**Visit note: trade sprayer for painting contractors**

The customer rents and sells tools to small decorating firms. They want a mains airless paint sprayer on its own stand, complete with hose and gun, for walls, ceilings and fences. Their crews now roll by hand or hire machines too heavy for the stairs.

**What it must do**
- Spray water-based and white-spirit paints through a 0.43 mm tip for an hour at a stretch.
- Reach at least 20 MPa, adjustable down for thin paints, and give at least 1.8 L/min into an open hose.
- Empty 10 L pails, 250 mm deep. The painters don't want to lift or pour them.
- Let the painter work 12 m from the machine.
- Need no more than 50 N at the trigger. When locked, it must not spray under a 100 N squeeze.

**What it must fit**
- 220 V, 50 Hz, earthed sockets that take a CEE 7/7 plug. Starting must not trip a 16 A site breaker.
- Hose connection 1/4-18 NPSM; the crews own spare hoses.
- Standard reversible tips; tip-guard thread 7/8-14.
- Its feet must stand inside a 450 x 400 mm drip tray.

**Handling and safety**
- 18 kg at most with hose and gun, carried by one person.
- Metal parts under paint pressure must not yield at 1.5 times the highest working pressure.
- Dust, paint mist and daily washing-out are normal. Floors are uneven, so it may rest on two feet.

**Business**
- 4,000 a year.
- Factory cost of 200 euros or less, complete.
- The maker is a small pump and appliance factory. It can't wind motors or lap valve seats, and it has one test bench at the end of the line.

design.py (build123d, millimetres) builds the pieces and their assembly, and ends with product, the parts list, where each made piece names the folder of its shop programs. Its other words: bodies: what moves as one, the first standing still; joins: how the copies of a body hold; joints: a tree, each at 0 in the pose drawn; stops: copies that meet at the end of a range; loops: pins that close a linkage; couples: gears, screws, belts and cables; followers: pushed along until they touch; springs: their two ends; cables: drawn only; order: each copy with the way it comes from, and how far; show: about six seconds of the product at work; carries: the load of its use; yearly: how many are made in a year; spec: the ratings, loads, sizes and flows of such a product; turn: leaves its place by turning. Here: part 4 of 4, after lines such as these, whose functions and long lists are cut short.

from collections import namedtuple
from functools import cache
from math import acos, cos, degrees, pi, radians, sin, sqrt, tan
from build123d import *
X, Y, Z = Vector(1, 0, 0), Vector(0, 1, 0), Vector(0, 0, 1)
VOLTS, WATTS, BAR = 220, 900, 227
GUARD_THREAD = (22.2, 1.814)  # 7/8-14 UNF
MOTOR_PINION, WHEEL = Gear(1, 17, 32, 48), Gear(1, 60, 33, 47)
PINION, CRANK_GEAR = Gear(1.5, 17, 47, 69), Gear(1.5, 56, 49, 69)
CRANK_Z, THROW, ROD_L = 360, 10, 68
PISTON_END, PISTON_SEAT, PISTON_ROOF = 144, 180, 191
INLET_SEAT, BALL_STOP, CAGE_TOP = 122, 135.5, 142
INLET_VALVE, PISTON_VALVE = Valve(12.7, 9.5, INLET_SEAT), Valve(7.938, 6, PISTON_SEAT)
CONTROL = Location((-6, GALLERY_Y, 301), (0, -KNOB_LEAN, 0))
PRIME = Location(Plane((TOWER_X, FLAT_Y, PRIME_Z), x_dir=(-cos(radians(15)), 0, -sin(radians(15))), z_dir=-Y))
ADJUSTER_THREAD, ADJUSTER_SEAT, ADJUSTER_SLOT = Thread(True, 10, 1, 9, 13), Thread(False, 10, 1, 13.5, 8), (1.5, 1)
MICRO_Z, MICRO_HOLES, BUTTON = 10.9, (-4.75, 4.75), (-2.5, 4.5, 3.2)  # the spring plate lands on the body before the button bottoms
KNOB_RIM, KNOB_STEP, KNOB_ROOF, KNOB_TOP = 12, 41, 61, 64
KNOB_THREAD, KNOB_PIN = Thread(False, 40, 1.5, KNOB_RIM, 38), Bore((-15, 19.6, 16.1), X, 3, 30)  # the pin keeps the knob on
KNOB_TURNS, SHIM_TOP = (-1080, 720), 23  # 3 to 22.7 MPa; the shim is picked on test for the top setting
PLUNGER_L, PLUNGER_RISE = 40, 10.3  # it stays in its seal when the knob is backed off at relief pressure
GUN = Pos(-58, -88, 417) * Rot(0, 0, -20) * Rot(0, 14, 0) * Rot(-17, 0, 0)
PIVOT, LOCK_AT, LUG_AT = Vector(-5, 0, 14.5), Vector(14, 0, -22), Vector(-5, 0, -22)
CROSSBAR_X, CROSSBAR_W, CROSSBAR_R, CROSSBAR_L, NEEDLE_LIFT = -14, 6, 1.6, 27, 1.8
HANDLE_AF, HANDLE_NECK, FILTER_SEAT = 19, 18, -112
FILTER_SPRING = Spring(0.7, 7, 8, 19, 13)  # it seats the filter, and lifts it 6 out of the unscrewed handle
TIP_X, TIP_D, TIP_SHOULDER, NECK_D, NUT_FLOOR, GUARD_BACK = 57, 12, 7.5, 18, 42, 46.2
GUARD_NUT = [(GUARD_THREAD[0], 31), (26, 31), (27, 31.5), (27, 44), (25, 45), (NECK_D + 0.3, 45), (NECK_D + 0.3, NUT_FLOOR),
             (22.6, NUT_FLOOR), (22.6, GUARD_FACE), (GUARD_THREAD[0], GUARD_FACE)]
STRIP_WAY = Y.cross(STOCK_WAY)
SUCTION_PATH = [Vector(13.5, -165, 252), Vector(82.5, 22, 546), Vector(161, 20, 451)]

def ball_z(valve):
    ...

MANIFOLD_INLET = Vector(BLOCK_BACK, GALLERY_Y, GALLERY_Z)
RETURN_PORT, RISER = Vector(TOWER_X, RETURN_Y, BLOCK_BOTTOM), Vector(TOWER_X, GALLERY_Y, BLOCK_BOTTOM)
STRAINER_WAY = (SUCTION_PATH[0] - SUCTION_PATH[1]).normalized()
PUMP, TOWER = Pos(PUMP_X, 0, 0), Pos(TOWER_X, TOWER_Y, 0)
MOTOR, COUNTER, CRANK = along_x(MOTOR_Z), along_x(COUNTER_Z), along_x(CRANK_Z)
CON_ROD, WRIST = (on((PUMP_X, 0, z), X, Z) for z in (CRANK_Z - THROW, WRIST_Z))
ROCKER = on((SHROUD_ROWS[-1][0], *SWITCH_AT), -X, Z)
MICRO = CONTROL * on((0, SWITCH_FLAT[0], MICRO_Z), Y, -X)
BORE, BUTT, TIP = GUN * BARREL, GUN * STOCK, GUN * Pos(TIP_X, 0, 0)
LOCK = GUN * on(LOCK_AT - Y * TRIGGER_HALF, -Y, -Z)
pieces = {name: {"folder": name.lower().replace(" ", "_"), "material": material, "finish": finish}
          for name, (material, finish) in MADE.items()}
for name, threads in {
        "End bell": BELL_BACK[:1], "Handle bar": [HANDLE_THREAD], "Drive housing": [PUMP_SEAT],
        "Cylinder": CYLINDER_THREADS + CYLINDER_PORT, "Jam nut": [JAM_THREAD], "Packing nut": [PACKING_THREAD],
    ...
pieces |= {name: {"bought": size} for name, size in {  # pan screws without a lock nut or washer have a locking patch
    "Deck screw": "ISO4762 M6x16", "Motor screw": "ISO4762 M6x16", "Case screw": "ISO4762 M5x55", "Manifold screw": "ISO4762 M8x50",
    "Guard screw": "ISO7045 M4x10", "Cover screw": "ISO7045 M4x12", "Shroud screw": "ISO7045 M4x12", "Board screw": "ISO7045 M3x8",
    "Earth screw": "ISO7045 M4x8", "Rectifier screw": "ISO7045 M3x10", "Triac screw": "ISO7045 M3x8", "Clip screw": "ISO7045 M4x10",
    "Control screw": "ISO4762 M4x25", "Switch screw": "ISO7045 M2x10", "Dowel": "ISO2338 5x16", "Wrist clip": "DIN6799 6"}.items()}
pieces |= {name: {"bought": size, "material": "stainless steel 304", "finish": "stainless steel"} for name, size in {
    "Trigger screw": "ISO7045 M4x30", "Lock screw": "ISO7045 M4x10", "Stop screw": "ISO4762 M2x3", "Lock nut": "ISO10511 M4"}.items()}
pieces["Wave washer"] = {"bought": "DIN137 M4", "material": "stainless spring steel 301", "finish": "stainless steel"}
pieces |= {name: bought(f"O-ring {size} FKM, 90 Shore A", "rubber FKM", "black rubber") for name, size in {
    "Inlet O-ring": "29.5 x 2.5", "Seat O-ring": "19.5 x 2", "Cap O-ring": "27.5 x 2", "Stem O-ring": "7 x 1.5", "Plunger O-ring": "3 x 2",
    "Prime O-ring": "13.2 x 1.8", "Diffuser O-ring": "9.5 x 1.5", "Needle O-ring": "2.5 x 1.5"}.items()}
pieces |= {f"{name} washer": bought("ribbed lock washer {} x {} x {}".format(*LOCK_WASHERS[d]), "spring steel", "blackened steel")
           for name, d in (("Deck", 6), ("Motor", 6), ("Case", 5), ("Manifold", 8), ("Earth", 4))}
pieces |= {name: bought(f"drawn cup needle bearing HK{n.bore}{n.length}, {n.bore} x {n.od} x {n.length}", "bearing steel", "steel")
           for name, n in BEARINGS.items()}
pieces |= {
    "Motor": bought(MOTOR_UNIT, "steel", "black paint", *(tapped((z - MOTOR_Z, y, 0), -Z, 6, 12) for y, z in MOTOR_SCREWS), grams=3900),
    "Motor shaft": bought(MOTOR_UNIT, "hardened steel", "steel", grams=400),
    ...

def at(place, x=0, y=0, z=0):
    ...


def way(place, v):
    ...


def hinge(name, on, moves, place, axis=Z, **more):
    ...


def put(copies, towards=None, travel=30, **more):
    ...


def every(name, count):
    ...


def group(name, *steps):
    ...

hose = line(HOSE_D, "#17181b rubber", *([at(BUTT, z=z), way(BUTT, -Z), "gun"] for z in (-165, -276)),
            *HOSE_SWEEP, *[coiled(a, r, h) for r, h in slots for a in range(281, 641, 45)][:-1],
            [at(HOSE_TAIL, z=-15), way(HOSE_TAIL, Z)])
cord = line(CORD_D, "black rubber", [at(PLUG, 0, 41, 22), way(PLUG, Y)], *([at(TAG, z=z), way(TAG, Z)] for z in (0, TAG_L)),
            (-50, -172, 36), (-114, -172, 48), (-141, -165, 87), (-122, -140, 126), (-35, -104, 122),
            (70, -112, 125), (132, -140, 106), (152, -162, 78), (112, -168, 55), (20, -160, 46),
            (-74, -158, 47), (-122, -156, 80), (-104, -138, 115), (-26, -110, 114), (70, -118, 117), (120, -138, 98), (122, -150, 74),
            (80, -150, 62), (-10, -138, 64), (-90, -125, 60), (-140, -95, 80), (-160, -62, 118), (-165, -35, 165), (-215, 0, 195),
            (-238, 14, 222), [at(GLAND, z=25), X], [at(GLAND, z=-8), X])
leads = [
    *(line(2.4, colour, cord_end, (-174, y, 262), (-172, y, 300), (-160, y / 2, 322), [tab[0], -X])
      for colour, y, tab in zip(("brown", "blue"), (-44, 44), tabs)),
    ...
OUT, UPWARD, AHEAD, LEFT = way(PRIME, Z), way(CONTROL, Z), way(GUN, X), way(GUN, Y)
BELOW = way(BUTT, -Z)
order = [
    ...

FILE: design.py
    group("gun", put("Gun body"), put("Crossbar", LEFT),
          group("needle", put("Needle"), put("Needle ball", AHEAD, 5), put("Needle O-ring", AHEAD, 35)), put("@needle", AHEAD, 55),
          put("Gun spring", -AHEAD), put("Gun cap", -AHEAD),
          group("trigger", put("Trigger"), put("Stop screw", -LEFT, 10), group("lock", put("Trigger lock"), put("Lock ball", LEFT, 5)),
                put("@lock", -LEFT), put("Wave washer", -LEFT), put("Lock screw", -LEFT), put("Lock nut-2", path=[LEFT * 7, AHEAD * -30])),
          put("@trigger", AHEAD, 45), put("Trigger screw", -LEFT, 35), put("Lock nut-1", LEFT), put("Handle washer", BELOW),
          group("handle", put("Gun handle"), put("Gun grip", -BELOW, 90), put("Filter spring", -BELOW, 85), put("Gun filter", -BELOW, 75)),
          put("@handle", BELOW), put("Trigger guard", way(GUN, STRIP_WAY), 25),
          group("diffuser", put("Diffuser"), put("Gun seat", -AHEAD, 40), put("Diffuser pin", way(GUN, Z), 15),
                put("Diffuser O-ring", -AHEAD)),
          put("@diffuser", AHEAD, 40),
          group("guard", put("Tip housing"), put("Guard nut", AHEAD, 40), put("Tip guard", AHEAD),
                put(["Tip", "Tip flag"], way(GUN, Z), 45, turn={"at": TIP.position, "axis": way(GUN, Z), "angle": 90}),
                put("Tip saddle", -AHEAD, 25), put("Tip seal", -AHEAD, 20)),
          put("@guard", AHEAD, 15), put("Hose end-1", BELOW, 15), put("Spring guard", BELOW, 10)),
    put("@gun", Z, 60), put("Hose end-2", -Y), put(every("Strap", 3), in_place="tied"), put(["Plug", "Plug contacts"], Z),
    put("Cord tag", in_place="wound"),
]

BALL_LIFT = BALL_STOP - ball_z(INLET_VALVE) - INLET_VALVE.ball / 2
PISTON_LIFT = PISTON_ROOF - ball_z(PISTON_VALVE) - PISTON_VALVE.ball / 2 / sin(radians(59))  # up to the drill's cone
SLACK, PULL = -0.7, 8.65  # the trigger's ends: against its guard, and with the needle lifted
NUT_PLAY = 360 * (GUARD_BACK - GUARD_NUT[4][1]) / GUARD_THREAD[1]  # unscrewed further, the nut takes the guard off with it
FAN = 153  # the guard turns so far each way, until the tip's flag meets the trigger guard
GUN_FIXED = ["Gun body", "Diffuser", "Gun seat", "Diffuser pin", "Diffuser O-ring", "Needle O-ring", "Gun spring", "Gun cap", "Gun handle",
             "Handle washer", "Gun filter", "Filter spring", "Gun grip", "Trigger guard", "Hose end", "Spring guard"]
product = {
    "name": "Airless paint sprayer", "yearly": 4000, "pieces": pieces,
    "bodies": {
        "frame": [], "rotor": ["Motor shaft-1"], "countershaft": ["Countershaft-1", "Wheel key-1", "First gear-1"],
        "crank": ["Crankshaft-1", "Crank key-1", "Crank gear-1"],
        "rod": ["Connecting rod-1", "Rod bearing-1", "Wrist pin-1", "Wrist clip-1"],  # the greased pin floats in both eyes
        "piston": ["Piston rod-1", "Seat retainer-1", "Piston seat-1", "Piston seat washer-1"],
        "piston ball": ["Piston ball-1"], "inlet ball": ["Inlet ball-1"],
        "prime": ["Prime stem-1", "Stem O-ring-1", "Prime handle-1", "Prime pin-1"], "knob": ["Pressure knob-1", "Knob pin-1"],
        "plunger": ["Plunger-1", "Spring plate-1", "Control shim-1"], "button": ["Pressure switch button-1"], "rocker": ["Mains rocker-1"],
        "needle": ["Needle-1", "Needle ball-1", "Crossbar-1"], "guard nut": ["Guard nut-1"],
        "guard": ["Tip housing-1", "Tip guard-1", "Tip saddle-1", "Tip seal-1"],
        "trigger": ["Trigger-1", "Trigger screw-1", "Lock screw-1", "Stop screw-1", "Wave washer-1", *every("Lock nut", 2)],
        "lock": ["Trigger lock-1", "Lock ball-1"], "tip": ["Tip-1", "Tip flag-1"], "gun": [name + "-1" for name in GUN_FIXED]},
    "joins": [
        ["Leg-1", "Stand plate-1", "weld"], ["Leg-2", "Stand plate-1", "weld"], ["Leg-1", "Cord bar-1", "weld"],  # MIG fillets
        *([foot, leg, "press"] for foot, leg in zip(every("Foot", 4), ("Leg-2", "Leg-1") * 2)),
        *([name, "End bell-1", "press"] for name in ("Countershaft bearing-1", "Rear crank bearing-1", *every("Dowel", 2))),
        *([name, "Drive housing-1", "press"] for name in ("Countershaft bearing-2", "Main bearing-1")),
        *([name, "Shroud-1", "press"] for name in every("Shroud sleeve", 4)),
        *([a + "-1", b + "-1", how] for a, b, how in (
            ("Crank gear", "Crankshaft", "press"), ("Rod bearing", "Connecting rod", "press"), ("Rod bush", "Packing nut", "press"),
            ("Grip", "Handle bar", "press"), ("Mains switch", "Shroud", "snap"),
            ("Plunger", "Spring plate", "press"), ("Prime pin", "Prime stem", "press"), ("Prime pin", "Prime handle", "press"),
            ("Knob pin", "Pressure knob", "press"), ("Tip guard", "Tip housing", "press"), ("Gun grip", "Gun handle", "press"),
            ("Gun seat", "Diffuser", "press"), ("Diffuser pin", "Diffuser", "press"), ("Lock ball", "Trigger lock", "press"),
            ("Needle ball", "Needle", "solder"), ("Rectifier", "Board", "solder"), ("Triac", "Board", "solder"),
            ("Suction clamp", "Suction hose", "clamp"), ("Suction hose", "Inlet elbow", "press"), ("Ferrule", "Suction hose", "crimp"),
            ("Ferrule", "Suction tube", "crimp"), ("Return clamp", "Return tube", "clamp"), ("Return tube", "Return barb", "press"),
            ("Tube tie", "Suction tube", "tie"))),
        *([end, "Pump hose-1", "crimp"] for end in every("Pump hose end", 2)),
        *([tie, "Suction hose-1", "tie"] for tie in every("Hose tie", 2))],  # each tie also goes round the return tube
    "joints": [
        hinge("motor", "frame", "rotor", MOTOR), hinge("countershaft", "frame", "countershaft", COUNTER),
        hinge("crank", "frame", "crank", CRANK),
        hinge("big end", "crank", "rod", CON_ROD), hinge("piston", "frame", "piston", WRIST, X, type="slide", range=[0, 2 * THROW]),
        hinge("inlet valve", "frame", "inlet ball", PUMP * Pos(0, 0, ball_z(INLET_VALVE)), type="slide", range=[0, BALL_LIFT],
              holds_by="load"),
        hinge("piston valve", "piston", "piston ball", PUMP * Pos(0, 0, ball_z(PISTON_VALVE)), type="slide", range=[0, PISTON_LIFT],
              holds_by="load"),
        hinge("prime", "frame", "prime", PRIME, -Z, type="turn-slide", range={"turn": [0, 90], "slide": [-2, 0]}),
        hinge("pressure", "frame", "knob", CONTROL, -Z, type="screw", pitch=KNOB_THREAD.pitch, range=KNOB_TURNS),
        hinge("plunger", "frame", "plunger", CONTROL, type="slide", range=[0, PLUNGER_RISE], holds_by="load"),  # the spring ends its rise
        hinge("cut-out", "frame", "button", MICRO * Pos(BUTTON), Y, type="slide", range=[0, 0.8]),
        hinge("mains", "frame", "rocker", ROCKER * Pos(0, 0, 1), Y, range=[0, 20]),
        hinge("gun", "frame", "gun", BUTT * Pos(0, 0, -165), type="ball", slack=True),  # it is free on the end of its hose
        hinge("trigger", "gun", "trigger", GUN * Pos(PIVOT), Y, range=[SLACK, PULL], holds_by="hand"),
        hinge("needle", "gun", "needle", GUN, -X, type="slide", range=[0, NEEDLE_LIFT]),
        hinge("lock", "trigger", "lock", LOCK, -Z, type="turn-slide", range={"turn": [0, 90], "slide": [-0.35, 0]},
              holds_by=["Lock ball-1", "Trigger-1"]),
        hinge("guard nut", "gun", "guard nut", BORE, type="screw", pitch=GUARD_THREAD[1], range=[0, NUT_PLAY]),
        hinge("fan", "gun", "guard", BORE, range=[-FAN, FAN], after={"guard nut": 90}, holds_by=["Guard nut-1", "Tip housing-1"]),
        hinge("tip", "guard", "tip", TIP, range=[0, 180], holds_by=["Tip saddle-1", "Tip-1"])],
    "loops": [{"between": ["rod", "piston"], "at": WRIST.position, "axis": X}],
    "couples": [{"follows": "countershaft", "drive": "motor", "ratio": -MOTOR_PINION.teeth / WHEEL.teeth,
                 "between": ["First gear-1", "Motor shaft-1"]},
                {"follows": "crank", "drive": "countershaft", "ratio": -PINION.teeth / CRANK_GEAR.teeth,
                 "between": ["Crank gear-1", "Countershaft-1"]}],
    "followers": [{"joint": "needle", "between": ["Crossbar-1", "Trigger-1"], "toward": -1},
                  {"joint": "prime.slide", "between": ["Prime pin-1", "Prime cam-1"], "toward": 1},
                  {"joint": "lock.slide", "between": ["Lock ball-1", "Trigger-1"], "toward": 1},
                  {"joint": "cut-out", "between": ["Pressure switch button-1", "Spring plate-1"], "toward": 1}],
    "stops": [{"joint": "prime.turn", "at": angle, "between": ["Prime handle-1", "Prime cam-1"]} for angle in (0, 90)] + [
        {"joint": joint, "at": end, "between": [a + "-1", b + "-1"]} for joint, end, a, b in (
            ("pressure", KNOB_TURNS[0], "Knob pin", "Control body"), ("pressure", KNOB_TURNS[1], "Pressure knob", "Control body"),
            ("needle", NEEDLE_LIFT, "Crossbar", "Gun body"), ("trigger", SLACK, "Trigger", "Trigger guard"),
            ("lock.turn", 0, "Trigger lock", "Stop screw"), ("lock.turn", 90, "Trigger lock", "Stop screw"),
            ("tip", 0, "Tip", "Tip guard"), ("tip", 180, "Tip", "Tip guard"),
            ("inlet valve", BALL_LIFT, "Inlet ball", "Ball cage"), ("piston valve", PISTON_LIFT, "Piston ball", "Piston rod"))],
    "springs": [{"copy": "Prime spring-1", "from": ["prime", at(PRIME, z=-8.5)], "to": ["frame", at(PRIME, z=ADJUSTER_THREAD.z0)]},
                {"copy": "Control spring-1", "from": ["plunger", at(CONTROL, z=SHIM_TOP)], "to": ["knob", at(CONTROL, z=KNOB_ROOF)]},
                {"copy": "Gun spring-1", "from": ["gun", at(BORE, z=-39)], "to": ["needle", at(BORE, z=-17)]},
                {"copy": "Filter spring-1", "from": ["gun", at(BUTT, z=FILTER_SEAT)],
                 "to": ["gun", at(BUTT, z=FILTER_SEAT + FILTER_SPRING.fitted)]}],
    "carries": [{"on": ["Grip-1"], "newtons": 160, "way": [0, 0, 1]}],
    "spec": {
        "volts": VOLTS, "watts": WATTS, "grams": 16000,
        "loads": [{"in": name + "-1", "bar": BAR}
                  for name in ("Cylinder", "Inlet housing", "Manifold", "Filter cap", "Gun body", "Gun handle")],
        "work": [{"drive": "trigger", "by": "hand", "out": "needle", "travel": NEEDLE_LIFT}],
        "flows": [{"of": "paint", "bar": BAR, "in": at(BUTT, z=-134), "out": at(BORE, z=46), "open": {"trigger": PULL},
                   "shut": {"trigger": 0}},
                  {"of": "paint", "bar": BAR, "in": MANIFOLD_INLET + X * 20, "out": RETURN_PORT, "open": {"prime.turn": 90},
                   "shut": {"prime.turn": 0}},
                  {"of": "paint", "bar": 1, "in": SUCTION_PATH[0] - STRAINER_WAY * 5, "out": at(PUMP, z=190) + Y * 10,
                   "open": {"inlet valve": BALL_LIFT, "piston valve": 3}, "shut": {"inlet valve": 0}}]},
    "cables": [hose, cord, *leads], "order": order,
    "show": [{"move": {"mains": 20}, "seconds": 0.3}, {"move": {"prime.turn": 90}, "seconds": 0.7},
             {"move": {"motor": 4186}, "seconds": 1.5, "steady": True},
             {"move": {"prime.turn": 0}, "seconds": 0.6}, {"move": {"pressure": 360}, "seconds": 0.8},
             {"move": {"trigger": PULL}, "seconds": 0.4},
             {"move": {"motor": 8372}, "seconds": 1.5, "steady": True}, {"move": {"trigger": 0}, "seconds": 0.3}],
}
